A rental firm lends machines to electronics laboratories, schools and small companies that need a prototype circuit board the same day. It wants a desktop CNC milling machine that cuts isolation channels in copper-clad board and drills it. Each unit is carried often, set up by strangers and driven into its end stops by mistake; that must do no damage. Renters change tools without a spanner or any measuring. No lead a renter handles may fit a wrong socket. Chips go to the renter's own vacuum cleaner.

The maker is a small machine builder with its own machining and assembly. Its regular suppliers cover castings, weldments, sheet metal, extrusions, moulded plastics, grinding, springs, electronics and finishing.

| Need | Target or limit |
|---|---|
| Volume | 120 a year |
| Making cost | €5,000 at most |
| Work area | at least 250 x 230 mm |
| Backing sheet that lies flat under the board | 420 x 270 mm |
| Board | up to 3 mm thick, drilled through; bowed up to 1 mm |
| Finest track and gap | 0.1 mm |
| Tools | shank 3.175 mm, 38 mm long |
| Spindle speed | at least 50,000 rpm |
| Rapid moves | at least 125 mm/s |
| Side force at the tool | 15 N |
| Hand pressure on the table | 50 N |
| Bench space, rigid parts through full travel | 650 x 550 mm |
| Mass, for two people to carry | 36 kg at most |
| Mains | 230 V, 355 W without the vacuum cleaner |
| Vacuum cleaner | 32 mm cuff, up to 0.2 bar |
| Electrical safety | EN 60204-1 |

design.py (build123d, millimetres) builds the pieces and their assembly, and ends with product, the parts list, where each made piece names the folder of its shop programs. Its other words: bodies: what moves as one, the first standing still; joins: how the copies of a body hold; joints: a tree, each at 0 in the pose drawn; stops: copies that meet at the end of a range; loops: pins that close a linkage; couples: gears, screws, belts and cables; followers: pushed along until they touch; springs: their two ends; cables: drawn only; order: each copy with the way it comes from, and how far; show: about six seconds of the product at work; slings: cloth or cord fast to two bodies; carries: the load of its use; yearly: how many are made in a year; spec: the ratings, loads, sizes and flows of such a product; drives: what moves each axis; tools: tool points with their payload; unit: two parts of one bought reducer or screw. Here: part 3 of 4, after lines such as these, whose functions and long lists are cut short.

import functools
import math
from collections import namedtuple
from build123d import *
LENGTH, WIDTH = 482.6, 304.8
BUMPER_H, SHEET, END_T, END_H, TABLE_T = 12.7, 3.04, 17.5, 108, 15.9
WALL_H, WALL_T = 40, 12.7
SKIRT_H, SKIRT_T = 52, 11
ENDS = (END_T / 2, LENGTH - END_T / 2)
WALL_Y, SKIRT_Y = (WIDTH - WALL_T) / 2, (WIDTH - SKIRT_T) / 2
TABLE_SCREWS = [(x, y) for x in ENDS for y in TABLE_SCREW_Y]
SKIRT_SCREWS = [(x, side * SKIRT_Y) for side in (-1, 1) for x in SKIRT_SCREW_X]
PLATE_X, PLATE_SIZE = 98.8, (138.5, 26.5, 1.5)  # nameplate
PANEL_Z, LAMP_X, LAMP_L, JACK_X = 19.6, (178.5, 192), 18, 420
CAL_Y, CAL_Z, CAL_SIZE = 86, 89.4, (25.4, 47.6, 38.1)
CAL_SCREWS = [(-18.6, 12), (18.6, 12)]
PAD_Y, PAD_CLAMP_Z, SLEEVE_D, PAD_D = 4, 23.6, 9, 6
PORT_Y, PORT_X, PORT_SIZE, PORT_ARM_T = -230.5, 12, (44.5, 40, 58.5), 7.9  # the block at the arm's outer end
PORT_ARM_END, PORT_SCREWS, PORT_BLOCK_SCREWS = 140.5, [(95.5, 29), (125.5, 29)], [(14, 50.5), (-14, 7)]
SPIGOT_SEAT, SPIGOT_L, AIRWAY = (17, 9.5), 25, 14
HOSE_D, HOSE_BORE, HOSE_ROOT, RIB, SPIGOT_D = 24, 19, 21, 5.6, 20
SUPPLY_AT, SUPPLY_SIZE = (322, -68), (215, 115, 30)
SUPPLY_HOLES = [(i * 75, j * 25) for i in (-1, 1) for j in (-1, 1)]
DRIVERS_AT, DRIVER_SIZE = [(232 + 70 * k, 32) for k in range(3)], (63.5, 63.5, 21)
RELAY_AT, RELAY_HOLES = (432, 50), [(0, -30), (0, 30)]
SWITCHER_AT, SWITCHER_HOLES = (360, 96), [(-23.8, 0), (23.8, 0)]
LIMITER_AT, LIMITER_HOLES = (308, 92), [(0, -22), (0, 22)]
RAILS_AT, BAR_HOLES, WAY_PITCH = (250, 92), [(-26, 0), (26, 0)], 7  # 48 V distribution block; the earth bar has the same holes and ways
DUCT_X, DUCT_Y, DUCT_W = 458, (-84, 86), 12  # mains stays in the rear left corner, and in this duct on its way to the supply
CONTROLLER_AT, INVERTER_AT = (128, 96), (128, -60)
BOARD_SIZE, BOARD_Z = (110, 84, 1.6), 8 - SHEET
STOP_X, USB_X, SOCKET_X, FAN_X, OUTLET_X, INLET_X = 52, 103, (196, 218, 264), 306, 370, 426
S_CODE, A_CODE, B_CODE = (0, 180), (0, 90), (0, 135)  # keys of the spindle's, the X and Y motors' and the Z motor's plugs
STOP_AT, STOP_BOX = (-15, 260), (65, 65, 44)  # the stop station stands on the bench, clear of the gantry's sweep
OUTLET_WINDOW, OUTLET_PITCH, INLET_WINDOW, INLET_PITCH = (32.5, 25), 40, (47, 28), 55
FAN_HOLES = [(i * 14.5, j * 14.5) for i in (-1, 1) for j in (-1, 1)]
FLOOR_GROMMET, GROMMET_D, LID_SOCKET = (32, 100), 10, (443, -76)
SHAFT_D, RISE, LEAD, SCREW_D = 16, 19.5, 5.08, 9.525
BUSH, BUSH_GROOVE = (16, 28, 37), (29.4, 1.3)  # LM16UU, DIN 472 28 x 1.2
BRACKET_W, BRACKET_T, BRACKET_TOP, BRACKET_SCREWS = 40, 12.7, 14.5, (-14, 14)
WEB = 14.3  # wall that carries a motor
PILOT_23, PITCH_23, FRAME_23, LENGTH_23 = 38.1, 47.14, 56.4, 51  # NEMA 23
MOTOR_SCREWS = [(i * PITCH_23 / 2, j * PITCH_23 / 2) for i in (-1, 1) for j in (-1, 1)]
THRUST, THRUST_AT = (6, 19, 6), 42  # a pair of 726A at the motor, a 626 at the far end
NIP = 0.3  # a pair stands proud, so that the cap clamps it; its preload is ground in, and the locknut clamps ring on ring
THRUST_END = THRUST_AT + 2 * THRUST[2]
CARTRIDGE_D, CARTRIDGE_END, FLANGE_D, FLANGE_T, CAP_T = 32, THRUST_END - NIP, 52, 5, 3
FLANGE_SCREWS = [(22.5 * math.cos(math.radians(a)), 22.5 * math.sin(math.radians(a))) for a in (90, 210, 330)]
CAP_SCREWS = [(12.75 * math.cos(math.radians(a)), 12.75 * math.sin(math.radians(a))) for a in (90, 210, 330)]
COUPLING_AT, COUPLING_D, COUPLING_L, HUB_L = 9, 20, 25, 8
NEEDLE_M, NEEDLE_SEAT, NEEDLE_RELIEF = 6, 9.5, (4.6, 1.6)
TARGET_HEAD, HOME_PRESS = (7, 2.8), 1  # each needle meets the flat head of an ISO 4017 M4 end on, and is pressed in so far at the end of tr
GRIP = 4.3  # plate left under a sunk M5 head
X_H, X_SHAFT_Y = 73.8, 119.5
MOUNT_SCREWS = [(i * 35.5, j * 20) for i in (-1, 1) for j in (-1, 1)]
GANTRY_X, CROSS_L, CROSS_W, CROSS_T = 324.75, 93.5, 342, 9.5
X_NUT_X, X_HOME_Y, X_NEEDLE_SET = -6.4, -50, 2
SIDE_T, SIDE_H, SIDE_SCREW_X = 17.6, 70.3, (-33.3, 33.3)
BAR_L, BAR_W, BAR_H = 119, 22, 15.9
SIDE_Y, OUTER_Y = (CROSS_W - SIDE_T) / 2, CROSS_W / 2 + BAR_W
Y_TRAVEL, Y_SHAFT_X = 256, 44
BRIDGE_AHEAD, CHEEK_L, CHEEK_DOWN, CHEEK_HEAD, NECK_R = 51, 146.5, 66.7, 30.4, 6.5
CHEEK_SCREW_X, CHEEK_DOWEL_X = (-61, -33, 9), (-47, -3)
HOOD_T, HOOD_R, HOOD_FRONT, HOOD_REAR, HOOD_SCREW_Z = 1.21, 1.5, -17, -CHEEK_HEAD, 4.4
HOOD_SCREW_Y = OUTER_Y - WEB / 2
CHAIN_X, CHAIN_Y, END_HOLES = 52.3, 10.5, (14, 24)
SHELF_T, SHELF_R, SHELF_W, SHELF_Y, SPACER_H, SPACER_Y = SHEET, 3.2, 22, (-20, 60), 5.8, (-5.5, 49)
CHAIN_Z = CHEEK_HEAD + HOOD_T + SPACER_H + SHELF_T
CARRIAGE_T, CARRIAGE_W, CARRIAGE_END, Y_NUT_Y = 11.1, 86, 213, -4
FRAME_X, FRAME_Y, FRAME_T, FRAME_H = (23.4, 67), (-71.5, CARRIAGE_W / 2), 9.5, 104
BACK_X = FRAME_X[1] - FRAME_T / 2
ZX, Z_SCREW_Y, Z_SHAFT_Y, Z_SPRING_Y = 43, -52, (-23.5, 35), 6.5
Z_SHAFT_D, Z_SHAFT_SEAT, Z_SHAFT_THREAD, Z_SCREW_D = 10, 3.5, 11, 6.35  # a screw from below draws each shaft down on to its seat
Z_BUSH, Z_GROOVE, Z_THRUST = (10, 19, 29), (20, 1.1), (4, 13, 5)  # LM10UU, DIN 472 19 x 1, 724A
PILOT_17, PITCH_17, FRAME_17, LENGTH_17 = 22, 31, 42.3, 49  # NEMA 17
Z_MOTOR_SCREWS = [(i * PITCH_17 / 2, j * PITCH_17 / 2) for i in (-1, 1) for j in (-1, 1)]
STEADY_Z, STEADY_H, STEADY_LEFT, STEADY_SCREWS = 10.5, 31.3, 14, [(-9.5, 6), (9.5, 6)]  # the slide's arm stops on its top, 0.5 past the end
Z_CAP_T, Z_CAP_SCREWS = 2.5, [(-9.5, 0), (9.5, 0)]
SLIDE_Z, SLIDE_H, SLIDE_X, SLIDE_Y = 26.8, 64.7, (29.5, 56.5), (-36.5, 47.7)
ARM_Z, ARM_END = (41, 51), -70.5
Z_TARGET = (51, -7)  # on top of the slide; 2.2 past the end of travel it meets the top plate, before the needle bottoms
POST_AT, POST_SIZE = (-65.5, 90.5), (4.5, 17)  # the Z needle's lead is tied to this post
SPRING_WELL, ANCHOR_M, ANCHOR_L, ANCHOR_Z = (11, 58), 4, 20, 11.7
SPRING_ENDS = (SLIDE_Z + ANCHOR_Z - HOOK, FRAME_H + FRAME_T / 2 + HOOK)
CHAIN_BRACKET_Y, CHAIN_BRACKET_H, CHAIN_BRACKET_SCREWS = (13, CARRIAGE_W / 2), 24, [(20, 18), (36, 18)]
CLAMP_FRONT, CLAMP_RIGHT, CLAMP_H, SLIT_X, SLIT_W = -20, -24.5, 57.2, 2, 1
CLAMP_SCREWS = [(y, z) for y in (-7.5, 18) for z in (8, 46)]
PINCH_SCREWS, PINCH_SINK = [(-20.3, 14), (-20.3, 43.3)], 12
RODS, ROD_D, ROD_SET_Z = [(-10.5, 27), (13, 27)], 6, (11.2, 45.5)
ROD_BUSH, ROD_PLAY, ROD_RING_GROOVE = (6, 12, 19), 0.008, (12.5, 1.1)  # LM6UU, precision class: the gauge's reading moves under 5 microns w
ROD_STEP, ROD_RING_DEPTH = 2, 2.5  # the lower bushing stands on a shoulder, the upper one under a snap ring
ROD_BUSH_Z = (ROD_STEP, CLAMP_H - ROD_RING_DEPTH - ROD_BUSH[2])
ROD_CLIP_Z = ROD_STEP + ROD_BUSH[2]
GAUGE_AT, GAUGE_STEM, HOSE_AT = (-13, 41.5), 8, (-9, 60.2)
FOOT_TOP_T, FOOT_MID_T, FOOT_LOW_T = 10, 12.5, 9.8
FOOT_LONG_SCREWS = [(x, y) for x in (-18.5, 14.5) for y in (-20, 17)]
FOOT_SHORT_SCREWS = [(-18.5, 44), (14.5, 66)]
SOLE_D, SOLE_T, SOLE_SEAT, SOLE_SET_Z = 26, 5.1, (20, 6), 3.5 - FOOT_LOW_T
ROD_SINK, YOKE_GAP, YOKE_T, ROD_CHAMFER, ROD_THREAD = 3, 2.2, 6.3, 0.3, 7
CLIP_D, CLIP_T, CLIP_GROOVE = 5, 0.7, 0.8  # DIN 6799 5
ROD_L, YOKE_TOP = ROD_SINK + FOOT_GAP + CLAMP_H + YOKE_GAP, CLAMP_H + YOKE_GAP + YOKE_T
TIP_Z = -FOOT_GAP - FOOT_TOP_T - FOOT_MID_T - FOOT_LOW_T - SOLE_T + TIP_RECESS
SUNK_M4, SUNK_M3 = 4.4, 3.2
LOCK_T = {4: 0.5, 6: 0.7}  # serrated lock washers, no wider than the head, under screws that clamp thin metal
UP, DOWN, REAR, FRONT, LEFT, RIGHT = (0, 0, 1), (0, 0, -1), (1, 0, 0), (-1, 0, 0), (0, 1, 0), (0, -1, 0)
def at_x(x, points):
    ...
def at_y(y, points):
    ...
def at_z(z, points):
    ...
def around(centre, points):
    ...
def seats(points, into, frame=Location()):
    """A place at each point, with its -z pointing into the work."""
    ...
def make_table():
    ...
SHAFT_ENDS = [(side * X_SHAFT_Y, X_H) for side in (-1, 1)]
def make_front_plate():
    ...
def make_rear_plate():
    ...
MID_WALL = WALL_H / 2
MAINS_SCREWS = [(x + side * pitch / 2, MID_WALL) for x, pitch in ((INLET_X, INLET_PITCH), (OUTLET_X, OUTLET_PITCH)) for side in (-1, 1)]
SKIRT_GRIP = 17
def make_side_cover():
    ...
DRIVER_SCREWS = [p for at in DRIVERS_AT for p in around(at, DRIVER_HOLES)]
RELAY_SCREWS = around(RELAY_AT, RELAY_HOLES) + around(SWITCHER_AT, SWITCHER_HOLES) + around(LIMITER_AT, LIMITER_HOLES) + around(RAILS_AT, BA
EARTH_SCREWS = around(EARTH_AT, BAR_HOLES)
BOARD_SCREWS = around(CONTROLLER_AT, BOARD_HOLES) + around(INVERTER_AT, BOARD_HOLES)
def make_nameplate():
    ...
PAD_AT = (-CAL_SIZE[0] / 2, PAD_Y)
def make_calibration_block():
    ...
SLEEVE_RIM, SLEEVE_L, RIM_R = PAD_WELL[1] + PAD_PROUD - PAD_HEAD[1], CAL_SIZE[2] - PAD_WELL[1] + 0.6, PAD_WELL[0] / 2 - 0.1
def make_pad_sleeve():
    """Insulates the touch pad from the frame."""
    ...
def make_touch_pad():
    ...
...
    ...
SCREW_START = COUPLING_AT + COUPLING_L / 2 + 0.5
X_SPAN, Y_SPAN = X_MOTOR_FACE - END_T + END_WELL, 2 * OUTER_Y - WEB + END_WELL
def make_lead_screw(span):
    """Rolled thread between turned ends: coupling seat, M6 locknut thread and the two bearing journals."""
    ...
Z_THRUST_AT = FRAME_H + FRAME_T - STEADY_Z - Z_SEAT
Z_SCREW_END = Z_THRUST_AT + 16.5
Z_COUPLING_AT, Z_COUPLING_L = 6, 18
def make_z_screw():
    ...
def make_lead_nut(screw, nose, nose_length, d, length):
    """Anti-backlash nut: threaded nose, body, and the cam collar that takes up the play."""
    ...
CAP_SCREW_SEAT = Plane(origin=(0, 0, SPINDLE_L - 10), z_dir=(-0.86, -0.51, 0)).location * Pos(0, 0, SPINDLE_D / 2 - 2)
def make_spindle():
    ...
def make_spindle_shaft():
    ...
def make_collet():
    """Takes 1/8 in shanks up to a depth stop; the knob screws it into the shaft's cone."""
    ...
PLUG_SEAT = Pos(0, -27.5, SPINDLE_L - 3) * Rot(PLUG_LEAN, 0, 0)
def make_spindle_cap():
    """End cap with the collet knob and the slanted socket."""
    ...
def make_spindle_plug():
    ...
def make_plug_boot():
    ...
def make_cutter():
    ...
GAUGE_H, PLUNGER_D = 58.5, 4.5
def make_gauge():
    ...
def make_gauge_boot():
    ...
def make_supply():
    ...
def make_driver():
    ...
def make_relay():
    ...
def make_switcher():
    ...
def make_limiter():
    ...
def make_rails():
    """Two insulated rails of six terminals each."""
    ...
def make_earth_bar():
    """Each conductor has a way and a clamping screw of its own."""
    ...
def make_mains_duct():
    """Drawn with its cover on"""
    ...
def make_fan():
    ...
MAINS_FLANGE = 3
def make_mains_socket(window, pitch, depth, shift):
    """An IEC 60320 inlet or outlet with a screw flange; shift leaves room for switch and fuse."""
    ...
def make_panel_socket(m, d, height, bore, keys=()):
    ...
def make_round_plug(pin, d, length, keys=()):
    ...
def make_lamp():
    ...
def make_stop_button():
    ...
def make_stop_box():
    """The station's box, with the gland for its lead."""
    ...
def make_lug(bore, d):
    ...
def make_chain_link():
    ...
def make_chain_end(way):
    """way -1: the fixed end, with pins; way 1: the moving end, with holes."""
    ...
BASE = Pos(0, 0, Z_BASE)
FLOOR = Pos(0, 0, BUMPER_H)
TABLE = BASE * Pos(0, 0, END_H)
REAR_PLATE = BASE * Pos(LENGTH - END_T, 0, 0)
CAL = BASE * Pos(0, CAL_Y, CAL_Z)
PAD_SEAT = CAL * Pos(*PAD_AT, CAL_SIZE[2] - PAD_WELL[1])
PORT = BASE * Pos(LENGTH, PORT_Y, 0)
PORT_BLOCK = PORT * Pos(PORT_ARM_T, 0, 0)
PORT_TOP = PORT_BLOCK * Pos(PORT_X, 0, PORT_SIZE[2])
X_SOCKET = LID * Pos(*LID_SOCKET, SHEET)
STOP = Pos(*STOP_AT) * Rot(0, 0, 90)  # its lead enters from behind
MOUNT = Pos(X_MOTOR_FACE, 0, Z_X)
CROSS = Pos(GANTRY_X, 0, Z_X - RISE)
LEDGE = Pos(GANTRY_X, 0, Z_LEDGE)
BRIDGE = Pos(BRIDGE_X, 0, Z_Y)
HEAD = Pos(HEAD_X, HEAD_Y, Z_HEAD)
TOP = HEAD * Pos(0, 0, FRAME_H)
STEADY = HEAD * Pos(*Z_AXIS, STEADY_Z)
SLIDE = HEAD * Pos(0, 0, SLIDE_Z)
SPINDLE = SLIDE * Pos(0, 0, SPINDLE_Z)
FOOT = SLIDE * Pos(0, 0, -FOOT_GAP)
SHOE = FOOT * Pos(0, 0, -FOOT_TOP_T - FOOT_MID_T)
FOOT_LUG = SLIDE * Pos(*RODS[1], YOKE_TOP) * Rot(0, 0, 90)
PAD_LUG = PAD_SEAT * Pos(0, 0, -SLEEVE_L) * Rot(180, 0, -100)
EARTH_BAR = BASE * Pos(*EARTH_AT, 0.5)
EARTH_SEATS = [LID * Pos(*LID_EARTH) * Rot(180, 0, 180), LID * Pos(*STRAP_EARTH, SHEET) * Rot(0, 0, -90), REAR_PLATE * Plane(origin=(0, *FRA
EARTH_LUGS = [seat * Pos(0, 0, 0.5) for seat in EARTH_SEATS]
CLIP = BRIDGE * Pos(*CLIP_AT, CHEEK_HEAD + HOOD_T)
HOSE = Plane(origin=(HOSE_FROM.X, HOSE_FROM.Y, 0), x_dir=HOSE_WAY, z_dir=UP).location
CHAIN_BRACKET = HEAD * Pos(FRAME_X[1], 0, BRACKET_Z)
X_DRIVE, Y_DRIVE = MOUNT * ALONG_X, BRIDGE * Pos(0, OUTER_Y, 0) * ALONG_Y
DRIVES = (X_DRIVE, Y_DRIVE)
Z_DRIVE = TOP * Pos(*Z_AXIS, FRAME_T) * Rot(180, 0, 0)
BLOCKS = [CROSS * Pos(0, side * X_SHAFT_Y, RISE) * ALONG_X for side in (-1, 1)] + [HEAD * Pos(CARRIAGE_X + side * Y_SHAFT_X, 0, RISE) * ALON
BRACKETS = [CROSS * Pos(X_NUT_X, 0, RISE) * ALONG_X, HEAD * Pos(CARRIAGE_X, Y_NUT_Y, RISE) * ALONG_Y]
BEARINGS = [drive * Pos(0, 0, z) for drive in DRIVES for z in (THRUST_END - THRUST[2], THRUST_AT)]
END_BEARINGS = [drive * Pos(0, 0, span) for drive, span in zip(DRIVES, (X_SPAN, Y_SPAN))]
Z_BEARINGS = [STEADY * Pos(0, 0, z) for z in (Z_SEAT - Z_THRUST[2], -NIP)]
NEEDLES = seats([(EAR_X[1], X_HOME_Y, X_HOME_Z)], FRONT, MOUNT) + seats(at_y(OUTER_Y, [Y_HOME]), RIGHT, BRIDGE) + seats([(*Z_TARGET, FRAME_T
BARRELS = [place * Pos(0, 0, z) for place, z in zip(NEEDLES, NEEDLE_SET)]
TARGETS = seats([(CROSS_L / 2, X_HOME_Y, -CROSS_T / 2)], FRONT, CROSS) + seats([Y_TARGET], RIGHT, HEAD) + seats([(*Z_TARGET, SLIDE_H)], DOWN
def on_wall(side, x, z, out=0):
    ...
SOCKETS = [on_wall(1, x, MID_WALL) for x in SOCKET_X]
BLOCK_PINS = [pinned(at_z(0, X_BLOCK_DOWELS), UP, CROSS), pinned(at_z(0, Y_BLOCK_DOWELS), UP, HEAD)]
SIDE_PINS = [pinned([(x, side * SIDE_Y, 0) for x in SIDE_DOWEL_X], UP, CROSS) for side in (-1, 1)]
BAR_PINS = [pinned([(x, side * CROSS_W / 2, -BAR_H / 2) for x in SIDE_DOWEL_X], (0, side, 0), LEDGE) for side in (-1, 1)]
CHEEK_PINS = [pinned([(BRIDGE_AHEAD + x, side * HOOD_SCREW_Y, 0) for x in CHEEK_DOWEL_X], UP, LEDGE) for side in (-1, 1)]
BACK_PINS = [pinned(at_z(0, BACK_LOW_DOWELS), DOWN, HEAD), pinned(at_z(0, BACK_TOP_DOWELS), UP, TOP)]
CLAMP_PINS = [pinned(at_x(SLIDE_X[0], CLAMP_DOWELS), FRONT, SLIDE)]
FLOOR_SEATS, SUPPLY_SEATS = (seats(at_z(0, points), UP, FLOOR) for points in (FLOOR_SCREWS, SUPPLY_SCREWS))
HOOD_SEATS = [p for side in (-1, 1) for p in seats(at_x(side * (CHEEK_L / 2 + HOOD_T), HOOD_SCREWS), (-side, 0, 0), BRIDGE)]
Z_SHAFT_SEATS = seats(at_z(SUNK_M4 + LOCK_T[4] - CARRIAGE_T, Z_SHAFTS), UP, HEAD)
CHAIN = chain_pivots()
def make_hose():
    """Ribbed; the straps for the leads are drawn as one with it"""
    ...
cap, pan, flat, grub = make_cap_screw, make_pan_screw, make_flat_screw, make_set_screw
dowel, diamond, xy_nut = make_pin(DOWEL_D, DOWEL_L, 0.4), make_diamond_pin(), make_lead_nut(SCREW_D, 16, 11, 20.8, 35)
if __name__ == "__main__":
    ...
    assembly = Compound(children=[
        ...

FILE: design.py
        FLOOR * Pos(*FLOOR_GROMMET) * make_grommet(),  # Grip grommet-1
        BASE * make_front_plate(),  # Front plate-1
        REAR_PLATE * make_rear_plate(),  # Rear plate-1
        *[p * make_lock_washer(6) for p in FLOOR_SEATS],  # Floor lock washer
        *[p * Pos(0, 0, LOCK_T[6]) * cap(6, 16) for p in FLOOR_SEATS],  # Floor screw
        TABLE * make_table(),  # Table-1
        *[p * cap(6, 20) for p in seats(at_z(TABLE_T - 6.5, TABLE_SCREWS), DOWN, TABLE)],  # Table screw
        *[TABLE * Pos(0, side * SKIRT_Y, -SKIRT_H) * make_side_cover() for side in (-1, 1)],  # Side cover
        *[p * cap(4, 25) for p in seats(at_z(-SKIRT_GRIP, SKIRT_SCREWS), UP, TABLE)],  # Side cover screw
        on_wall(-1, PLATE_X, PANEL_Z) * make_nameplate(),  # Nameplate-1
        *[on_wall(-1, x, PANEL_Z) * make_lamp() for x in LAMP_X],  # Lamp
        *[on_wall(-1, x, PANEL_Z, -WALL_T - 3) * make_nut(6, 10, 3) for x in LAMP_X],  # Lamp nut
        on_wall(-1, JACK_X, PANEL_Z) * make_panel_socket(10, 13, 1.5, 8),  # Gauge socket-1
        on_wall(-1, JACK_X, PANEL_Z, 1.5) * make_round_plug(8, 11.5, 17),  # Gauge plug-1
        CAL * make_calibration_block(),  # Calibration block-1
        *[p * cap(4, 30) for p in seats(at_x(4.5 - CAL_SIZE[0], CAL_SCREWS), REAR, CAL)],  # Calibration screw
        PAD_SEAT * make_pad_sleeve(),  # Pad sleeve-1
        PAD_SEAT * Pos(0, 0, SLEEVE_RIM) * make_touch_pad(),  # Touch pad-1
        *[p * pan(3, 10) for p in seats([(PAD_AT[0] - SLEEVE_D / 2 + 0.02 - 10, PAD_Y, PAD_CLAMP_Z)], REAR, CAL)],  # Pad clamp screw
        PAD_LUG * make_lug(3.2, 8),  # Pad lug-1
        *[p * pan(3, 6) for p in seats([(0, 0, -SLEEVE_L - 0.6)], UP, PAD_SEAT)],  # Pad screw
        PORT * make_hose_bracket(),  # Hose bracket-1
        *[p * cap(6, 20) for p in seats(at_x(PORT_ARM_T, PORT_SCREWS), FRONT, PORT)],  # Hose bracket screw
        PORT_BLOCK * make_hose_block(),  # Hose block-1
        *[p * cap(4, 12) for p in seats(at_x(SUNK_M4, PORT_BLOCK_SCREWS), REAR, PORT)],  # Hose block screw
        *[p * make_hose_spigot() for p in (PORT_TOP, FOOT * Pos(*HOSE_AT))],  # Hose spigot
        *[p * grub(3, 4) for p in seats([(SPIGOT_SEAT[0] / 2 + 3.98, 0, -5)], FRONT, PORT_TOP) + seats([(HOSE_AT[0] - SPIGOT_SEAT[0] / 2 - 3.98, HOSE_AT[1], -FOOT_TOP_T / 2)], REAR, FOOT)],  # Spigot screw
        HOSE * make_hose(),  # Hose-1
        # electrics
        BASE * Pos(*SUPPLY_AT) * make_supply(),  # Power supply-1
        *[p * make_lock_washer(4) for p in SUPPLY_SEATS],  # Supply lock washer
        *[p * Pos(0, 0, LOCK_T[4]) * pan(4, 6) for p in SUPPLY_SEATS],  # Supply screw
        *[BASE * Pos(*p) * make_driver() for p in DRIVERS_AT],  # Stepper drive
        *[p * pan(3, 6) for p in seats(at_z(3, DRIVER_SCREWS), DOWN, BASE)],  # Drive screw
        BASE * Pos(*RELAY_AT) * make_relay(),  # Stop relay-1
        BASE * Pos(*SWITCHER_AT) * make_switcher(),  # Vacuum relay-1
        BASE * Pos(*LIMITER_AT) * make_limiter(),  # Inrush limiter-1
        BASE * Pos(*RAILS_AT) * make_rails(),  # Distribution block-1
        *[p * pan(4, 8) for p in seats(at_z(2, RELAY_SCREWS[:2]) + at_z(3, RELAY_SCREWS[2:]), DOWN, BASE)],  # Relay screw
        BASE * Pos(DUCT_X, 0) * make_mains_duct(),  # Mains duct-1
        EARTH_BAR * make_earth_bar(),  # Earth bar-1
        *[p * make_tube(4.3, 8, 0.5) for p in EARTH_SEATS + seats(at_z(0, EARTH_SCREWS), DOWN, BASE)],  # Earth washer
        *[p * make_lug(4.3, 8) for p in EARTH_LUGS],  # Earth lug
        *[p * pan(4, 8) for p in [lug * Pos(0, 0, 0.6) for lug in EARTH_LUGS] + seats(at_z(2, BAR_HOLES), DOWN, EARTH_BAR)],  # Earth screw
        *[FLOOR * Pos(*p) * make_tube(3, 4.2, 8) for p in BOARD_SCREWS],  # Standoff
        BASE * Pos(*CONTROLLER_AT, BOARD_Z) * make_controller_board(),  # Controller board-1
        BASE * Pos(*INVERTER_AT, BOARD_Z) * make_inverter_board(),  # Inverter board-1
        *[p * pan(3, 6) for p in seats(at_z(BOARD_Z + BOARD_SIZE[2], BOARD_SCREWS), DOWN, BASE)],  # Board screw
        on_wall(1, INLET_X, MID_WALL) * make_mains_socket(INLET_WINDOW, INLET_PITCH, 34, -9),  # Mains inlet-1
        on_wall(1, OUTLET_X, MID_WALL) * make_mains_socket(OUTLET_WINDOW, OUTLET_PITCH, 24, 0),  # Vacuum outlet-1
        *[p * pan(3, 10) for p in seats(at_y(WIDTH / 2 + MAINS_FLANGE, MAINS_SCREWS), RIGHT, BASE)],  # Mains screw
        SOCKETS[0] * make_panel_socket(12, 16, 3, 9, S_CODE),  # Spindle socket-1

        SOCKETS[0] * Pos(0, 0, 3) * make_round_plug(9, 15, 24, S_CODE),  # Spindle lead plug-1
        *[p * make_panel_socket(12, 16, 3, 9, A_CODE) for p in (X_SOCKET, SOCKETS[1])],  # Motor socket
        *[p * Pos(0, 0, 3) * make_round_plug(9, 15, 24, A_CODE) for p in (X_SOCKET, SOCKETS[1])],  # Motor plug
        X_SOCKET * Pos(0, 0, -SHEET - 6) * make_nut(12, 18, 6),  # Socket nut-1
        SOCKETS[2] * make_panel_socket(12, 16, 3, 9, B_CODE),  # Z socket-1
        SOCKETS[2] * Pos(0, 0, 3) * make_round_plug(9, 15, 24, B_CODE),  # Z plug-1
        on_wall(1, STOP_X, MID_WALL) * make_panel_socket(8, 11, 2, 5.5),  # Stop socket-1
        on_wall(1, STOP_X, MID_WALL, 2) * make_round_plug(5.5, 10, 17),  # Stop plug-1
        STOP * make_stop_box(),  # Stop box-1
        STOP * Pos(0, 0, STOP_BOX[2]) * make_stop_button(),  # Stop button-1
        on_wall(1, FAN_X, MID_WALL, -WALL_T - 10) * make_fan(),  # Fan-1
        *[p * pan(3, 16) for p in seats(at_y(WIDTH / 2 - WALL_T - 10, around((FAN_X, MID_WALL), FAN_HOLES)), LEFT, BASE)],  # Fan screw
        # X and Y drives, X first
        MOUNT * make_motor_mount(),  # Motor mount-1
        *[p * cap(5, 25) for p in seats(at_x(END_T - 5.5, around((0, X_H), MOUNT_SCREWS)), FRONT, REAR_PLATE)],  # Mount screw
        *[drive * make_xy_motor() for drive in DRIVES],  # XY motor
        *[drive * make_rotor(6.35, 30, LENGTH_23, 20.6) for drive in DRIVES],  # XY rotor
        *[p * cap(4, 12) for drive in DRIVES for p in seats(at_z(-5, MOTOR_SCREWS), UP, drive)],  # Motor screw
        *[drive * make_cartridge() for drive in DRIVES],  # Cartridge
        *[p * cap(3, 12) for drive in DRIVES for p in seats(at_z(WEB + FLANGE_T, FLANGE_SCREWS), DOWN, drive)],  # Cartridge screw
        *[drive * Pos(0, 0, THRUST_END) * make_bearing_cap() for drive in DRIVES],  # Bearing cap
        *[p * cap(3, 8) for drive in DRIVES for p in seats(at_z(THRUST_END + CAP_T, CAP_SCREWS), DOWN, drive)],  # Cap screw
        *[p * make_tube(THRUST[0], 10.2, THRUST[2]) for p in BEARINGS],  # Inner ring
        *[p * make_tube(10.8, *THRUST[1:]) for p in BEARINGS],  # Outer ring
        *[p * make_tube(THRUST[0], 10.2, THRUST[2]) for p in END_BEARINGS],  # End inner ring
        *[p * make_tube(10.8, *THRUST[1:]) for p in END_BEARINGS],  # End outer ring
        *[drive * Pos(0, 0, THRUST_AT) * Rot(180, 0, 0) * make_locknut(6, 10, 5.2, 7) for drive in DRIVES],  # Locknut
        *[drive * Pos(0, 0, COUPLING_AT + HUB_L) * make_jaw_hub(6.35) for drive in DRIVES],  # Motor hub
        *[drive * Pos(0, 0, COUPLING_AT + HUB_L) * make_spider() for drive in DRIVES],  # Spider
        *[drive * Pos(0, 0, COUPLING_AT + HUB_L + JAW_L) * Rot(180, 0, 90) * make_jaw_hub(5) for drive in DRIVES],  # Screw hub
        X_DRIVE * make_lead_screw(X_SPAN),  # X screw-1
        Y_DRIVE * make_lead_screw(Y_SPAN),  # Y screw-1
        BRACKETS[0] * Pos(0, 0, BRACKET_T / 2) * xy_nut,  # X nut-1
        BRACKETS[1] * Pos(0, 0, BRACKET_T / 2) * xy_nut,  # Y nut-1
        *[p * make_nut_bracket() for p in BRACKETS],  # Nut bracket
        *[p * grub(3, 6) for bracket in BRACKETS for p in seats([(0, 8 + 6, 0)], RIGHT, bracket)],  # Nut lock screw
        *[p * cap(5, 12) for p in seats(at_z(-GRIP, X_BRACKET_SCREWS), UP, CROSS) + seats(at_z(-GRIP, Y_BRACKET_SCREWS), UP, HEAD)],  # Bracket screw
        *[p * make_bush_block() for p in BLOCKS],  # Bush block
        *[p * cap(5, 12) for p in seats(at_z(-GRIP, X_BLOCK_SCREWS), UP, CROSS) + seats(at_z(-GRIP, Y_BLOCK_SCREWS), UP, HEAD)],  # Block screw
        *[p * dowel for p, _ in BLOCK_PINS],  # Block dowel
        *[p * diamond for _, p in BLOCK_PINS],  # Block diamond pin
        *[p * Pos(0, 0, z) * make_ball_bushing(*BUSH) for p in BLOCKS for z in (0, -BUSH[2])],  # Ball bushing
        *[p * Pos(0, 0, z) * make_open_ring(24, BUSH_GROOVE[0], 1.2, 7) for p in BLOCKS for z in (BUSH[2], -BUSH[2] - 1.2)],  # Retaining ring
        *[p * make_shaft(SHAFT_D - 0.02, LENGTH, 0.5) for p in seats(at_x(0, SHAFT_ENDS), FRONT, BASE)],  # X shaft
        *[p * make_shaft(SHAFT_D - 0.02, 2 * OUTER_Y, 0.3) for p in seats([(side * Y_SHAFT_X, -OUTER_Y, 0) for side in (-1, 1)], RIGHT, BRIDGE)],  # Y shaft
        *[BASE * Pos(x, y, z + SHAFT_D / 2 + 9.99) * grub(6, 10) for x in ENDS for y, z in SHAFT_ENDS],  # X shaft screw
        *[BRIDGE * Pos(i * Y_SHAFT_X, j * HOOD_SCREW_Y, SHAFT_D / 2 + 9.99) * grub(6, 10) for i in (-1, 1) for j in (-1, 1)],  # Y shaft screw
        *[p * make_needle_bush() for p in NEEDLES],  # Needle bush
        *[p * make_needle() for p in BARRELS],  # Home needle
        *[p * make_needle_point() for p in BARRELS],  # Needle point
        *[p * make_hex_bolt(4, 8, *TARGET_HEAD) for p in TARGETS],  # Home target
        # gantry
        CROSS * make_cross_plate(),  # Cross plate-1
        *[CROSS * Rot(0, 0, turn) * Pos(0, -SIDE_Y, 0) * make_side_block() for turn in (0, 180)],  # Side block
        *[p * make_hex_bolt(6, 20, 10, 4) for p in seats(at_z(-CROSS_T, SIDE_BOLTS), UP, CROSS)],  # Side block bolt
        *[p * dowel for p, _ in SIDE_PINS],  # Side block dowel
        *[p * diamond for _, p in SIDE_PINS],  # Side block diamond pin
        LEDGE * Pos(0, BAR_W / 2 - OUTER_Y, 0) * make_right_bar(),  # Right bar-1
        LEDGE * Pos(0, OUTER_Y - BAR_W / 2, 0) * make_left_bar(),  # Left bar-1
        *[p * cap(5, 25) for side in (-1, 1) for p in seats([(x, side * (OUTER_Y - 5.5), -BAR_H / 2) for x in SIDE_SCREW_X], (0, -side, 0), LEDGE)],  # Bar screw
        *[p * dowel for p, _ in BAR_PINS],  # Bar dowel
        *[p * diamond for _, p in BAR_PINS],  # Bar diamond pin
        BRIDGE * Pos(0, WEB - OUTER_Y, 0) * make_right_cheek(),  # Right cheek-1
        BRIDGE * Pos(0, OUTER_Y - WEB, 0) * make_left_cheek(),  # Left cheek-1
        *[p * cap(5, 20) for p in seats([(BRIDGE_AHEAD + x, side * HOOD_SCREW_Y, 5.5 - BAR_H) for side in (-1, 1) for x in CHEEK_SCREW_X], UP, LEDGE)],  # Cheek screw
        *[p * dowel for p, _ in CHEEK_PINS],  # Cheek dowel
        *[p * diamond for _, p in CHEEK_PINS],  # Cheek diamond pin
        BRIDGE * make_bridge_cover(),  # Bridge cover-1
        *[p * make_lock_washer(4) for p in HOOD_SEATS],  # Bridge cover lock washer
        *[p * Pos(0, 0, LOCK_T[4]) * make_button_screw(4, 8) for p in HOOD_SEATS],  # Bridge cover screw
        *[BRIDGE * Pos(*p, CHEEK_HEAD + HOOD_T) * make_chain_spacer() for p in SPACERS],  # Chain spacer
        BRIDGE * Pos(CHAIN_X, 0, CHAIN_Z) * make_chain_shelf(),  # Chain shelf-1
        *[p * pan(3, 10) for p in seats(at_z(CHEEK_HEAD, SPACERS), UP, BRIDGE)],  # Shelf screw
        CLIP * make_cable_clip(),  # Cable clip-1
        CLIP * Pos(0, 0, 2) * pan(4, 12),  # Clip screw-1
        CHAIN[0] * make_chain_end(-1),  # Chain fixed end-1
        *[p * make_chain_link() for p in CHAIN[:-1]],  # Chain link
        CHAIN[-1] * make_chain_end(1),  # Chain moving end-1
        *[p * Pos(way * x, 0, 1.5) * pan(3, 5) for p, way in ((CHAIN[0], -1), (CHAIN[-1], 1)) for x in END_HOLES],  # Chain screw
        # carriage
        HEAD * make_carriage_plate(),  # Carriage plate-1
        HEAD * Pos(BACK_X, 0, 0) * make_back_plate(),  # Back plate-1
        *[p * cap(4, 16) for p in seats(at_z(SUNK_M4 - CARRIAGE_T, BACK_LOW_SCREWS), UP, HEAD)],  # Back plate screw
        TOP * make_top_plate(),  # Top plate-1
        *[p * cap(4, 12) for p in seats(at_z(FRAME_T - SUNK_M4, BACK_TOP_SCREWS), DOWN, TOP)],  # Top plate screw
        *[p * dowel for p, _ in BACK_PINS],  # Back plate dowel
        *[p * diamond for _, p in BACK_PINS],  # Back plate diamond pin
        *[p * make_tie_post() for p in seats([(FRAME_X[1], *POST_AT)], FRONT, HEAD)],  # Tie post
        CHAIN_BRACKET * make_chain_bracket(),  # Chain bracket-1
        *[p * pan(4, 10) for p in seats(at_x(SHELF_T, CHAIN_BRACKET_SCREWS), FRONT, CHAIN_BRACKET)],  # Chain bracket screw
        *[HEAD * Pos(*p, -Z_SHAFT_SEAT) * make_z_shaft() for p in Z_SHAFTS],  # Z shaft
        *[p * make_lock_washer(4) for p in Z_SHAFT_SEATS],  # Z shaft end lock washer
        *[p * Pos(0, 0, LOCK_T[4]) * cap(4, 12) for p in Z_SHAFT_SEATS],  # Z shaft end screw
        *[p * grub(4, 10) for p in seats([(ZX + Z_SHAFT_D / 2 + 9.99, y, FRAME_T / 2) for y in Z_SHAFT_Y], FRONT, TOP)],  # Z shaft screw
        Z_DRIVE * make_z_motor(),  # Z motor-1
        Z_DRIVE * make_rotor(5, 22, LENGTH_17, 15),  # Z rotor-1
        TOP * Pos(*Z_AXIS, FRAME_T + LENGTH_17) * make_gland(),  # Gland-1
        *[p * cap(3, 10) for p in seats(at_z(SUNK_M3, around(Z_AXIS, Z_MOTOR_SCREWS)), UP, TOP)],  # Z motor screw
        Z_DRIVE * Pos(0, 0, Z_COUPLING_AT) * make_coupling(14, Z_COUPLING_L, 5, 4),  # Z coupling-1
        Z_DRIVE * make_z_screw(),  # Z screw-1
        STEADY * make_z_bearing_block(),  # Z bearing block-1
        *[p * cap(4, 12) for p in seats(at_x(FRAME_X[1] - SUNK_M4 - ZX, STEADY_SCREWS), FRONT, STEADY)],  # Z block screw
        *[p * make_tube(Z_THRUST[0], 6.9, Z_THRUST[2]) for p in Z_BEARINGS],  # Z inner ring
        *[p * make_tube(7.4, *Z_THRUST[1:]) for p in Z_BEARINGS],  # Z outer ring
        STEADY * Pos(0, 0, -NIP) * Rot(180, 0, 0) * make_locknut(4, 7, 3.2, 5),  # Z locknut-1
        STEADY * Pos(0, 0, -NIP - Z_CAP_T) * make_z_bearing_cap(),  # Z bearing cap-1
        *[p * cap(3, 8) for p in seats(at_z(-NIP - Z_CAP_T, Z_CAP_SCREWS), UP, STEADY)],  # Z cap screw
        HEAD * Pos(ANGLE_X, ANGLE_Y, 0) * make_z_cover(),  # Z cover-1
        *[p * pan(3, 8) for p in seats(at_x(ANGLE_X, ANGLE_FRONT_SCREWS), REAR, HEAD) + seats(at_y(ANGLE_Y, ANGLE_SIDE_SCREWS), LEFT, HEAD)],  # Z cover screw
        # slide
        SLIDE * make_z_slide(),  # Z slide-1
        SLIDE * Pos(*Z_AXIS, ARM_Z[0]) * Rot(180, 0, 0) * make_lead_nut(Z_SCREW_D, 12, 9, 16, 18),  # Z nut-1
        *[SLIDE * Pos(*p, SLIDE_H / 2 + z) * make_ball_bushing(*Z_BUSH) for p in Z_SHAFTS for z in (0, -Z_BUSH[2])],  # Z bushing
        *[SLIDE * Pos(*p, SLIDE_H / 2 + z) * make_open_ring(15.5, Z_GROOVE[0], 1, 5) for p in Z_SHAFTS for z in (Z_BUSH[2], -Z_BUSH[2] - 1)],  # Z retaining ring
        *[p * grub(3, 6) for p in seats([(ZX, Z_SCREW_Y - 6 - 6, sum(ARM_Z) / 2)], LEFT, SLIDE)],  # Z nut lock screw
        HEAD * Pos(ZX, Z_SPRING_Y, SPRING_ENDS[0]) * Rot(0, 0, 90) * make_z_spring(),  # Z spring-1
        *[p * grub(ANCHOR_M, ANCHOR_L) for p in seats([(ZX + ANCHOR_L / 2, Z_SPRING_Y, ANCHOR_Z)], FRONT, SLIDE) + seats([(ZX - ANCHOR_L / 2, Z_SPRING_Y, FRAME_T / 2)], REAR, TOP)],  # Spring anchor
        SLIDE * make_spindle_clamp(),  # Spindle clamp-1
        *[p * cap(4, 25) for p in seats(at_x(SLIDE_X[0] + SLIDE_GRIP, CLAMP_SCREWS), FRONT, SLIDE)],  # Clamp screw
        *[p * dowel for p, _ in CLAMP_PINS],  # Clamp dowel
        *[p * diamond for _, p in CLAMP_PINS],  # Clamp diamond pin
        *[p * cap(3, 20) for p in seats(at_x(CLAMP_FRONT + PINCH_SINK, PINCH_SCREWS), REAR, SLIDE)],  # Pinch screw
        SPINDLE * make_spindle(),  # Spindle-1
        SPINDLE * make_spindle_shaft(),  # Spindle shaft-1
        SPINDLE * make_spindle_cap(),  # Spindle cap-1
        SPINDLE * PLUG_SEAT * make_spindle_plug(),  # Spindle plug-1
        SPINDLE * PLUG_SEAT * Pos(0, 0, 26.5) * make_plug_boot(),  # Plug boot-1
        SPINDLE * CAP_SCREW_SEAT * make_tube(2, 5.6, 1.7),  # Spindle screw-1
        SPINDLE * make_collet(),  # Collet-1
        SLIDE * Pos(0, 0, TIP_Z) * make_cutter(),  # Cutter-1
        SLIDE * Pos(*GAUGE_AT, CLAMP_H) * make_gauge(),  # Gauge-1
        SLIDE * Pos(*GAUGE_AT, CLAMP_H + GAUGE_H) * make_gauge_boot(),  # Gauge boot-1
        FOOT * Pos(*GAUGE_AT) * make_pin(PLUNGER_D, 60, 0.8),  # Gauge plunger-1
        *[p * grub(3, 3) for p in seats([(GAUGE_AT[0] - GAUGE_STEM / 2 - 2.99, *GAUGE_SET)], REAR, SLIDE)],  # Gauge screw
        *[SLIDE * Pos(*p, z) * make_ball_bushing(*ROD_BUSH, ROD_PLAY) for z in ROD_BUSH_Z for p in RODS],  # Rod bush
        *[SLIDE * Pos(*p, CLAMP_H - ROD_RING_DEPTH) * make_open_ring(10, ROD_RING_GROOVE[0], 1, 4) for p in RODS],  # Rod bush ring
        *[p * grub(3, 3) for p in seats(at_x(RODS[0][0] - ROD_BUSH[1] / 2 - 3, FRONT_SETS), REAR, SLIDE) + seats(at_x(RODS[1][0] + ROD_BUSH[1] / 2 + 3, FRONT_SETS), FRONT, SLIDE)],  # Rod bush screw
        # foot
        *[FOOT * Pos(*p, -ROD_SINK) * make_foot_rod() for p in RODS],  # Foot rod
        *[SLIDE * Pos(*p, ROD_CLIP_Z) * make_open_ring(CLIP_D, 11, CLIP_T, 4.1) for p in RODS],  # Rod clip
        *[SLIDE * Pos(*p, ROD_CLIP_Z + CLIP_T) * make_foot_spring() for p in RODS],  # Foot spring
        SLIDE * Pos(0, RODS[0][1], CLAMP_H + YOKE_GAP) * make_yoke(),  # Yoke-1
        FOOT_LUG * make_lug(3.2, 6),  # Foot lug-1
        *[p * cap(3, 12) for p in (SLIDE * Pos(*RODS[0], YOKE_TOP), FOOT_LUG * Pos(0, 0, 0.6))],  # Yoke screw
        FOOT * make_foot_top(),  # Foot top-1
        *[p * cap(3, 10) for p in seats(at_z(SUNK_M3 - FOOT_TOP_T, RODS), UP, FOOT)],  # Rod screw
        FOOT * Pos(0, 0, -FOOT_TOP_T) * make_foot_duct(),  # Foot duct-1
        SHOE * make_foot_shoe(),  # Foot shoe-1
        *[p * cap(3, 14) for p in seats(at_z(SUNK_M3, FOOT_SHORT_SCREWS), UP, SHOE)],  # Duct screw
        *[p * cap(3, 25) for p in seats(at_z(SUNK_M3 - FOOT_LOW_T, FOOT_LONG_SCREWS), UP, SHOE)],  # Shoe screw
        SHOE * Pos(0, 0, -FOOT_LOW_T) * make_sole(),  # Sole-1
        *[p * grub(3, 6) for p in seats([(SOLE_SEAT[0] / 2 + 5.97, 0, SOLE_SET_Z)], FRONT, SHOE)],  # Sole screw
    ])


# =====================================================================================================
# The product
# =====================================================================================================
BLACK, CLEAR, WHITE, DARK = "#16181d anodised aluminium", "aluminium", "#f0efe8 plastic", "black plastic"
AL, AL_SHEET, AL_ANGLE, ACETAL, ACRYLIC = "aluminium 6061-T6", "aluminium 5052-H32", "aluminium 6063-T6", "acetal (POM)", "acrylic"
STAINLESS, STAINLESS_SHEET, SPRING_WIRE, BEARING_STEEL = "stainless steel 303", "stainless steel 304", "spring steel", "bearing steel 100Cr6"


def made(material, finish, *names):
    return {name: {"folder": name.lower().replace(" ", "_"), "material": material, "finish": finish} for name in names}


def standard(size, *names):
    return {name: {"bought": size, "finish": "stainless steel"} for name in names}


def bought(name, finish, material, grams, **more):
    return {"bought": name, "finish": finish, "material": material, "grams": grams, **more}


def thread(male, d, pitch, z0, z1, at=(0, 0)):
    return {"male": male, "d": d, "pitch": pitch, "from": [*at, z0], "to": [*at, z1]}


def one(*names):
    return [f"{name}-1" for name in names]


def some(name, first, last=None, step=1):
    """Copies first to last of a piece, or its first so many."""
    return [f"{name}-{k}" for k in (range(first, last + 1, step) if last else range(1, first + 1))]


def share(axis, **counts):
    """The X axis's (0) or the Y axis's (1) copies of the pieces that both have."""
    return [copy for name, n in counts.items() for copy in some(name.replace("_", " "), axis * n + 1, axis * n + n)]


def pins(name, *joints):
    """The dowel and the diamond pin of each of these joints."""
    return [f"{name} {kind}-{k}" for k in joints for kind in ("dowel", "diamond pin")]


def spot(frame, *point):
    return [round(v, 3) for v in (frame * Pos(*point)).position]


def put(copies, way=None, travel=60):
    return {"put": copies, "from": list(way), "travel": travel} if way else {"put": copies}


def back(way):
    return tuple(-v for v in way)


XY_MOTOR = "stepper motor NEMA 23, 56.4 x 51, 0.9 N m, 2.8 A"
Z_MOTOR = "stepper motor NEMA 17 with terminal cap, 42.3 x 49, 0.45 N m, 1.7 A"
X_SET, Y_SET = (f"lead screw 3/8 in x 0.2 in lead, {span + THRUST[2] - SCREW_START:.0f} long, machined ends, with anti-backlash nut" for span in (X_SPAN, Y_SPAN))
Z_SET = "lead screw 1/4 in x 0.2 in lead, machined ends, with anti-backlash nut"
SPINDLE_UNIT = "high-frequency spindle motor 33 mm, 170 W, 30 V three-phase, 60,000 rpm, 3.175 collet, earthed shaft"
SPINDLE_PLUG = "round cable plug M16, 4 poles, 5 A, with boot"
GAUGE_UNIT = "length gauge, 12 mm stroke, 1 um, 8 mm stem, sprung plunger, 5 V"
CHAIN_UNIT = "cable chain 20 pitch, 15 x 23.5, R48, with strain-relief end links"
NEEDLE_UNIT = "gold-plated spring contact probe 2 x 21, 4 mm stroke, 1 N, barbed barrel"
STOP_UNIT = "emergency stop switch in a bench box, 40 mm mushroom, latching, two normally closed contacts 60 V 3 A"
THRUST_UNIT = "angular contact ball bearing 726A, 6 x 19 x 6, 30 degrees, matched back to back, light preload"
Z_THRUST_UNIT = "angular contact ball bearing 724A, 4 x 13 x 5, 30 degrees, matched back to back, light preload"
LINKS = len(CHAIN) - 1
# The piece that each joint's dowel and diamond pin are pressed into
PIN_HOSTS = {"Block": one("Cross plate", "Carriage plate"), "Side block": 2 * one("Cross plate"), "Bar": some("Side block", 2), "Cheek": one("Right bar", "Left bar"),
             "Back plate": 2 * one("Back plate"), "Clamp": one("Z slide")}

PIECES = {
    **made(AL, CLEAR, "Table"),
    **made(AL, BLACK, "Front plate", "Rear plate", "Right wall", "Left wall", "Side cover", "Hose bracket", "Hose block", "Cross plate", "Side block", "Right bar", "Left bar",
           "Right cheek", "Left cheek", "Carriage plate", "Back plate", "Top plate", "Spindle clamp", "Foot top", "Foot duct", "Foot shoe"),
    **made(AL, CLEAR, "Calibration block", "Hose spigot", "Motor mount", "Cartridge", "Bearing cap", "Nut bracket", "Bush block", "Chain spacer", "Z bearing block",
           "Z bearing cap", "Z slide", "Yoke"),
    **made(AL_ANGLE, CLEAR, "Z cover"),
    **made(AL_SHEET, BLACK, "Floor", "Lid", "Chain bracket"),
    **made(AL_SHEET, CLEAR, "Chain shelf"),
    **made(STAINLESS_SHEET, "stainless steel", "Bridge cover"),
    **made(STAINLESS, "stainless steel", "Touch pad"),
    **made(BEARING_STEEL, "steel", "Foot rod"),
    **made(ACETAL, WHITE, "Pad sleeve", "Needle bush"),
    **made(ACETAL, "#8b8b88 plastic", "Sole"),
    **made(ACRYLIC, "#3a3b3e plastic", "Nameplate"),
    **made(SPRING_WIRE, "blackened steel", "Z spring", "Foot spring"),
    **made("FR4", "green", "Controller board", "Inverter board"),
    **standard("ISO4762 M3x8", "Cap screw", "Z cap screw"),
    **standard("ISO4762 M3x10", "Z motor screw", "Rod screw"),
    **standard("ISO4762 M3x12", "Cartridge screw", "Yoke screw"),
    **standard("ISO4762 M3x14", "Duct screw"),
    **standard("ISO4762 M3x20", "Pinch screw"),
    **standard("ISO4762 M3x25", "Shoe screw"),
    **standard("ISO4017 M4x8", "Home target"),
    **standard("ISO4762 M4x12", "Motor screw", "Top plate screw", "Z block screw", "Z shaft end screw", "Hose block screw"),
    **standard("ISO4762 M4x16", "Back plate screw"),
    **standard("ISO4762 M4x25", "Side cover screw", "Clamp screw"),
    **standard("ISO4762 M4x30", "Calibration screw"),
    **standard("ISO4762 M5x12", "Bracket screw", "Block screw"),
    **standard("ISO4762 M5x20", "Cheek screw"),
    **standard("ISO4762 M5x25", "Mount screw", "Bar screw"),
    **standard("ISO4762 M6x16", "Floor screw"),
    **standard("ISO4762 M6x20", "Table screw", "Hose bracket screw"),
    **standard("ISO4017 M6x20", "Side block bolt"),
    **standard("ISO10642 M3x10", "Wall screw", "Lid screw"),
    **standard("ISO7045 M3x5", "Chain screw"),
    **standard("ISO7045 M3x6", "Pad screw", "Drive screw", "Board screw"),
    **standard("ISO7045 M3x8", "Z cover screw"),
    **standard("ISO7045 M3x10", "Mains screw", "Shelf screw", "Pad clamp screw"),
    **standard("ISO7045 M3x16", "Fan screw"),
    **standard("ISO7045 M4x6", "Supply screw"),  # the supply's case takes 3 mm of screw at most
    **standard("ISO7045 M4x8", "Relay screw", "Earth screw"),
    **standard("ISO7045 M4x10", "Chain bracket screw"),
    **standard("ISO7045 M4x12", "Rubber foot screw", "Clip screw"),
    **standard("ISO7380 M4x8", "Bridge cover screw"),  # low heads: the back plate and the Z cover pass over the right front one
    **standard("ISO4026 M3x3", "Gauge screw", "Rod bush screw"),
    **standard("ISO4026 M3x4", "Spigot screw"),
    **standard("ISO4026 M3x6", "Nut lock screw", "Z nut lock screw", "Sole screw"),
    **standard("ISO4026 M4x10", "Z shaft screw"),
    **standard("ISO4026 M4x20", "Spring anchor"),
    **standard("ISO4026 M6x10", "X shaft screw", "Y shaft screw"),
    **standard("ISO7040 M6", "Locknut"),
    **standard("ISO4035 M6x0.75", "Lamp nut"),
    **standard("ISO10511 M4", "Z locknut"),
    **standard("ISO4035 M12x1", "Socket nut"),
    **standard("CLINCH M4", "Clinch nut"),
    **standard("ISO2338 4x12", "Block dowel", "Clamp dowel", "Side block dowel", "Bar dowel", "Cheek dowel", "Back plate dowel"),
    **standard("DIN6799 5", "Rod clip"),
    **standard("STANDOFF M3x8", "Standoff"),
    **standard("BEARING 626", "End inner ring", "End outer ring"),
    "Inner ring": bought(THRUST_UNIT, "steel", "bearing steel", 2.5),
    "Outer ring": bought(THRUST_UNIT, "steel", "bearing steel", 5.5),
    "Z inner ring": bought(Z_THRUST_UNIT, "steel", "bearing steel", 1),
    "Z outer ring": bought(Z_THRUST_UNIT, "steel", "bearing steel", 2.2),
    "X shaft": bought("linear shaft 16 g6 x 482.6, hardened and ground", "steel", "steel", 760),
    "Y shaft": bought("linear shaft 16 g6 x 386, hardened and ground", "steel", "steel", 608),
    "Z shaft": bought(f"linear shaft 10 g6 x {Z_SHAFT_L:g}, hardened and ground, one end tapped M4", "steel", "steel", 71, threads=[thread(False, 4, 0.7, 0, Z_SHAFT_THREAD)]),
    "Ball bushing": bought("linear ball bushing LM16UU", "steel", "steel", 69),
    "Z bushing": bought("linear ball bushing LM10UU", "steel", "steel", 30),

    "Rod bush": bought("linear ball bushing LM6UU, precision class", "steel", "steel", 8),
    "Rod bush ring": bought("retaining ring without lugs for a 12 bore, 1 thick", "blackened steel", "spring steel", 0.3, flexible=True),
    "Retaining ring": bought("retaining ring DIN 472 28 x 1.2", "blackened steel", "spring steel", 1.8, flexible=True),
    "Z retaining ring": bought("retaining ring DIN 472 19 x 1", "blackened steel", "spring steel", 0.8, flexible=True),
    "XY motor": bought(XY_MOTOR, "#1d1d1f paint", "steel", 480),
    "XY rotor": bought(XY_MOTOR, "steel", "steel", 170),
    "Z motor": bought(Z_MOTOR, "#1d1d1f paint", "steel", 275, threads=[thread(False, 3, 0.5, 0, -5, p) for p in Z_MOTOR_SCREWS] + [thread(False, 10, 1, -LENGTH_17, 7 - LENGTH_17)]),
    "Z rotor": bought(Z_MOTOR, "steel", "steel", 85),
    "Gland": bought("cable gland M10 x 1, nickel-plated brass", "nickel", "brass", 11, threads=[thread(True, 10, 1, 0, -6)]),
    "Motor hub": bought("clamp hub for a 20 mm jaw coupling, bore 6.35", "aluminium", "aluminium", 8),
    "Screw hub": bought("clamp hub for a 20 mm jaw coupling, bore 5", "aluminium", "aluminium", 8),
    "Spider": bought("backlash-free spider for a 20 mm jaw coupling, 98 Shore A, 3 N m", "#c0281e plastic", "TPU", 1.3),
    "Z coupling": bought("beam coupling 14 x 18 with clamp hubs, 5 to 4", "aluminium", "aluminium", 6),
    "X screw": bought(X_SET, "stainless steel", "stainless steel", 175, threads=[thread(True, 6, 1, COUPLING_AT + COUPLING_L + 0.5, THRUST_AT + 1)]),
    "Y screw": bought(Y_SET, "stainless steel", "stainless steel", 155, threads=[thread(True, 6, 1, COUPLING_AT + COUPLING_L + 0.5, THRUST_AT + 1)]),
    "Z screw": bought(Z_SET, "stainless steel", "stainless steel", 16, threads=[thread(True, 4, 0.7, Z_SCREW_END, Z_THRUST_AT + 9)]),
    "X nut": bought(X_SET, DARK, "acetal (POM)", 18, threads=[thread(True, 16, 1.5, 0, -11)]),
    "Y nut": bought(Y_SET, DARK, "acetal (POM)", 18, threads=[thread(True, 16, 1.5, 0, -11)]),
    "Z nut": bought(Z_SET, DARK, "acetal (POM)", 6, threads=[thread(True, 12, 1, 0, -9)]),
    "Home needle": bought(NEEDLE_UNIT, "gold", "brass", 0.25),
    "Needle point": bought(NEEDLE_UNIT, "gold", "brass", 0.15),
    "Spindle": bought(SPINDLE_UNIT, "stainless steel", "stainless steel", 300),
    "Spindle shaft": bought(SPINDLE_UNIT, "steel", "steel", 90, threads=[thread(False, 5, 0.5, 8, 14)]),
    "Spindle cap": bought(SPINDLE_UNIT, DARK, "PA6", 30),
    "Spindle screw": bought(SPINDLE_UNIT, "blackened steel", "steel", 0.3),
    "Spindle plug": bought(SPINDLE_PLUG, "nickel", "brass", 24),
    "Plug boot": bought(SPINDLE_PLUG, DARK, "PA6", 6),
    "Collet": bought("spring collet 3.175 with depth stop, three jaws, M5 x 0.5 draw-in thread", "steel", "spring steel", 2, flexible=True, threads=[thread(True, 5, 0.5, 14, 8)]),
    "Cutter": bought("V cutter 60 degrees, 3.175 x 38", "steel", "steel", 2.2),
    "Hose": bought("ribbed suction hose 24 x 19, 1.1 m, with three lead straps", "#6f7175 plastic", "TPE", 140, tube=HOSE_D),
    "Gauge": bought(GAUGE_UNIT, "aluminium", "aluminium", 34),
    "Gauge boot": bought(GAUGE_UNIT, DARK, "PA6", 1),
    "Gauge plunger": bought(GAUGE_UNIT, "steel", "steel", 6),
    "Chain fixed end": bought(CHAIN_UNIT, "#2a2a2c plastic", "PA6", 3),
    "Chain link": bought(CHAIN_UNIT, "#2a2a2c plastic", "PA6", 3),
    "Chain moving end": bought(CHAIN_UNIT, "#2a2a2c plastic", "PA6", 3),
    "Rubber foot": bought("rubber foot 22 x 12.7 with steel washer", "#38383a rubber", "rubber", 6),
    "Tie post": bought("nylon spacer post 4.5 x 17 with an M3 stud", WHITE, "PA6", 0.4, threads=[thread(True, 3, 0.5, 0, -6)]),
    "Grip grommet": bought("rubber strain-relief grommet for a 10 mm hole and a 2 mm lead", "black rubber", "rubber", 1),
    "Cable clip": bought("P-clip 10 mm, for an M4 screw", DARK, "PA6", 0.8),
    "Power supply": bought("enclosed power supply 100-240 V AC to 48 V 6.25 A, 300 W, with fan", "zinc steel", "aluminium", 760, threads=[thread(False, 4, 0.7, 0, 5, p) for p in SUPPLY_HOLES]),
    "Stepper drive": bought("microstep drive module 18-80 V, 7 A, 10 microsteps", "#202024 paint", "aluminium", 100),
    "Stop relay": bought("power relay, coil 48 V 1.9 W with suppressor, two contacts 10 A at 60 V DC", DARK, "PBT-GF30", 90),
    "Inrush limiter": bought("DC inrush current limiter 48 V 10 A, 6.8 ohm, bypassed after 0.1 s", DARK, "PBT-GF30", 40),
    "Distribution block": bought("distribution terminal block, 2 poles of 6 ways, 60 V 20 A", DARK, "PA6", 35),
    "Earth bar": bought("earth terminal bar, 6 ways for 2.5 mm2", "brass", "brass", 30),
    "Mains duct": bought("mini trunking 12 x 12, flame-retardant, self-adhesive", WHITE, "PVC", 10),
    "Vacuum relay": bought("solid-state relay 240 V AC 10 A, input 3-32 V, with cover", DARK, "PBT-GF30", 85),
    "Mains inlet": bought("IEC 60320 C14 inlet 250 V 10 A with switch, fuse and filter", DARK, "PA6", 75),
    "Vacuum outlet": bought("IEC 60320 F outlet 250 V 10 A", DARK, "PA6", 14),
    "Fan": bought("fan 35 x 35 x 10, 5 V 0.6 W", DARK, "PBT-GF30", 10),
    "Lamp": bought("LED indicator 5 V 10 mA in a black M6 bezel", "#3c3f42 plastic", "PC", 2, threads=[thread(True, 6, 0.75, 0, -LAMP_L)]),
    "Gauge socket": bought("keyed round panel socket M10, 8 poles", "nickel", "brass", 7, threads=[thread(True, 10, 1, 0, -15)]),
    "Gauge plug": bought("keyed round plug, 8 poles, moulded on", DARK, "PVC", 8),
    "Motor socket": bought("round panel socket M12, A-coded, 5 poles, 4 A", "nickel", "brass", 12, threads=[thread(True, 12, 1, 0, -15)]),
    "Motor plug": bought("round plug M12, A-coded, 5 poles, 4 A, moulded on", DARK, "PVC", 16),
    "Z socket": bought("round panel socket M12, B-coded, 5 poles, 4 A", "nickel", "brass", 12, threads=[thread(True, 12, 1, 0, -15)]),
    "Z plug": bought("round plug M12, B-coded, 5 poles, 4 A, moulded on", DARK, "PVC", 16),
    "Spindle socket": bought("round panel socket M12, S-coded, 3 poles and earth, 12 A", "nickel", "brass", 12, threads=[thread(True, 12, 1, 0, -15)]),
    "Spindle lead plug": bought("round plug M12, S-coded, 3 poles and earth, 12 A, moulded on", DARK, "PVC", 16),
    "Stop socket": bought("keyed round panel socket M8, 3 poles, 60 V 3 A", "nickel", "brass", 5, threads=[thread(True, 8, 1, 0, -15)]),
    "Stop plug": bought("keyed round plug M8, 3 poles, 60 V 3 A, moulded on", DARK, "PVC", 6),
    "Stop box": bought(STOP_UNIT, "#e6c01e plastic", "PC", 110),
    "Stop button": bought(STOP_UNIT, "#c0281e plastic", "PA6", 45),
    "Pad lug": bought("ring terminal M3", "tin", "copper", 0.5),
    "Foot lug": bought("ring terminal M3, narrow", "tin", "copper", 0.4),
    "Earth washer": bought("toothed lock washer DIN 6798 A 4.3", "zinc steel", "spring steel", 0.15),
    "Floor lock washer": bought("serrated lock washer for M6, 6.4 x 10 x 0.7", "stainless steel", "stainless steel", 0.25),
    **{f"{name} lock washer": bought("serrated lock washer for M4, 4.3 x 7 x 0.5", "stainless steel", "stainless steel", 0.1) for name in ("Supply", "Bridge cover", "Z shaft end")},
    **{f"{name} diamond pin": bought("diamond locating pin 4 x 12, shank u6, hardened and ground", "stainless steel", "stainless steel", 0.9) for name in PIN_HOSTS},
    "Earth lug": bought("ring terminal M4", "tin", "copper", 0.6),
}
for name, mouth, into, depth in (("Motor mount", (EAR_X[1], X_HOME_Y, X_HOME_Z), FRONT, NEEDLE_SEAT), ("Left cheek", *at_y(WEB, [Y_HOME]), RIGHT, WEB),
                                 ("Top plate", (*Z_TARGET, FRAME_T), DOWN, FRAME_T)):
    PIECES[name]["threads"] = [{"male": False, "d": NEEDLE_M, "pitch": 1, "from": list(mouth), "to": list(Vector(mouth) + Vector(into) * depth)}]
PIECES["Needle bush"]["threads"] = [thread(True, NEEDLE_M, 1, -NEEDLE_RELIEF[1], -NEEDLE_SEAT)]


def rotating(axis):
    return share(axis, XY_rotor=1, Motor_hub=1, Spider=1, Screw_hub=1, Locknut=1, Inner_ring=2, End_inner_ring=1) + one("XY"[axis] + " screw")


def running(axis):
    return share(axis, Nut_bracket=1, Nut_lock_screw=1, Bracket_screw=2, Bush_block=2, Block_screw=8, Ball_bushing=4, Retaining_ring=4, Home_target=1) + pins("Block", axis + 1) + one("XY"[axis] + " nut")


BODIES = {
    "base": [],
    "x screw": rotating(0),
    "gantry": running(0) + one("Cross plate", "Right bar", "Left bar", "Right cheek", "Left cheek", "Bridge cover", "Chain shelf", "Chain fixed end", "Cable clip", "Clip screw")
    + share(1, XY_motor=1, Motor_screw=4, Cartridge=1, Cartridge_screw=3, Bearing_cap=1, Cap_screw=3, Outer_ring=2, End_outer_ring=1, Needle_bush=1, Home_needle=1)
    + pins("Side block", 1, 2) + pins("Bar", 1, 2) + pins("Cheek", 1, 2) + some("Bridge cover lock washer", 4)
    + share(0, Side_block=2, Side_block_bolt=4, Bar_screw=4, Cheek_screw=6, Y_shaft=2, Y_shaft_screw=4, Bridge_cover_screw=4, Chain_spacer=2, Shelf_screw=2, Chain_screw=2),
    "y screw": rotating(1),
    "carriage": running(1) + ["Needle bush-3", "Home needle-3", "Spring anchor-2", "Chain screw-3", "Chain screw-4"]
    + one("Carriage plate", "Back plate", "Top plate", "Chain bracket", "Chain moving end", "Z motor", "Gland", "Z bearing block", "Z bearing cap", "Z cover", "Tie post")
    + pins("Back plate", 1, 2) + share(0, Z_shaft_end_lock_washer=2, Z_shaft_end_screw=2)
    + share(0, Back_plate_screw=4, Top_plate_screw=3, Chain_bracket_screw=2, Z_shaft=2, Z_shaft_screw=2, Z_motor_screw=4, Z_block_screw=2, Z_outer_ring=2, Z_cap_screw=2, Z_cover_screw=7),
    "z screw": one("Z rotor", "Z coupling", "Z screw", "Z locknut") + some("Z inner ring", 2),
    "slide": ["Home target-3"] + one("Z slide", "Z nut", "Z nut lock screw", "Z spring", "Spring anchor", "Spindle clamp")
    + one("Spindle", "Spindle cap", "Spindle screw", "Spindle plug", "Plug boot", "Gauge", "Gauge boot", "Gauge screw")
    + share(0, Z_bushing=4, Z_retaining_ring=4, Clamp_screw=4, Pinch_screw=2, Rod_bush=4, Rod_bush_ring=2, Rod_bush_screw=4, Foot_spring=2) + pins("Clamp", 1),
    "spindle": one("Spindle shaft", "Collet", "Cutter"),
    "foot": ["Hose spigot-2", "Spigot screw-2"] + one("Yoke", "Foot lug", "Foot top", "Foot duct", "Foot shoe", "Sole", "Sole screw")
    + share(0, Foot_rod=2, Rod_clip=2, Yoke_screw=2, Rod_screw=2, Duct_screw=2, Shoe_screw=4),
    "plunger": one("Gauge plunger"),
    **{f"{axis} needle": [f"Needle point-{k}"] for k, axis in enumerate("xyz", 1)},
    **{f"link {k}": [f"Chain link-{k}"] for k in range(1, LINKS + 1)},
}

# Set screws, and all screws on what moves, also take a removable thread-locking compound
JOINS = (
    [["Nameplate-1", "Right wall-1", "glue"], ["Mains duct-1", "Floor-1", "glue"]]  # elastic adhesive films
    + [["Spindle-1", "Spindle clamp-1", "clamp"], ["Cutter-1", "Collet-1", "clamp"], ["Z coupling-1", "Z rotor-1", "clamp"], ["Z coupling-1", "Z screw-1", "clamp"]]
    + [[f"{hub}-{k}", shaft, "clamp"] for k, axis in ((1, "X"), (2, "Y")) for hub, shaft in (("Motor hub", f"XY rotor-{k}"), ("Screw hub", f"{axis} screw-1"))]
    + [[f"Spider-{k}", f"{hub}-{k}", "press"] for k in (1, 2) for hub in ("Motor hub", "Screw hub")]
    + [[f"End inner ring-{k}", f"{axis} screw-1", "press"] for k, axis in ((1, "X"), (2, "Y"))]
    + [["Hose-1", copy, "press"] for copy in some("Hose spigot", 2)]  # stretched over the grooves by hand
    + [[copy, "Floor-1", "press"] for copy in some("Standoff", 8) + some("Clinch nut", 14)] + [[copy, "Lid-1", "press"] for copy in some("Clinch nut", 15, 16)]
    # Plugs are pushed in by hand and locked by their own ring or latch
    + [[f"{name} plug-1", f"{name} socket-1", "press"] for name in ("Gauge", "Z", "Stop")] + [[f"Motor plug-{k}", f"Motor socket-{k}", "press"] for k in (1, 2)]
    + [["Spindle plug-1", "Spindle cap-1", "press"], ["Spindle lead plug-1", "Spindle socket-1", "press"]]
    + [[copy, host, "press"] for name, hosts in PIN_HOSTS.items() for k, host in enumerate(hosts, 1) for copy in pins(name, k)]
    + [[f"Home needle-{k}", f"Needle bush-{k}", "press"] for k in (1, 2, 3)]
    + [[f"Retaining ring-{k}", f"Bush block-{(k + 1) // 2}", "snap"] for k in range(1, 9)]
    + [[copy, "Z slide-1", "snap"] for copy in some("Z retaining ring", 4)]
    + [[f"Rod clip-{k}", f"Foot rod-{k}", "snap"] for k in (1, 2)]
    + [[copy, "Spindle clamp-1", "snap"] for copy in some("Rod bush ring", 2)]
    + [["Grip grommet-1", "Floor-1", "snap"]]
)


def joint(name, kind, on, moves, frame, axis, **more):
    return {"name": name, "type": kind, "on": on, "moves": moves, "at": spot(frame, 0, 0, 0), "axis": list(axis), **more}
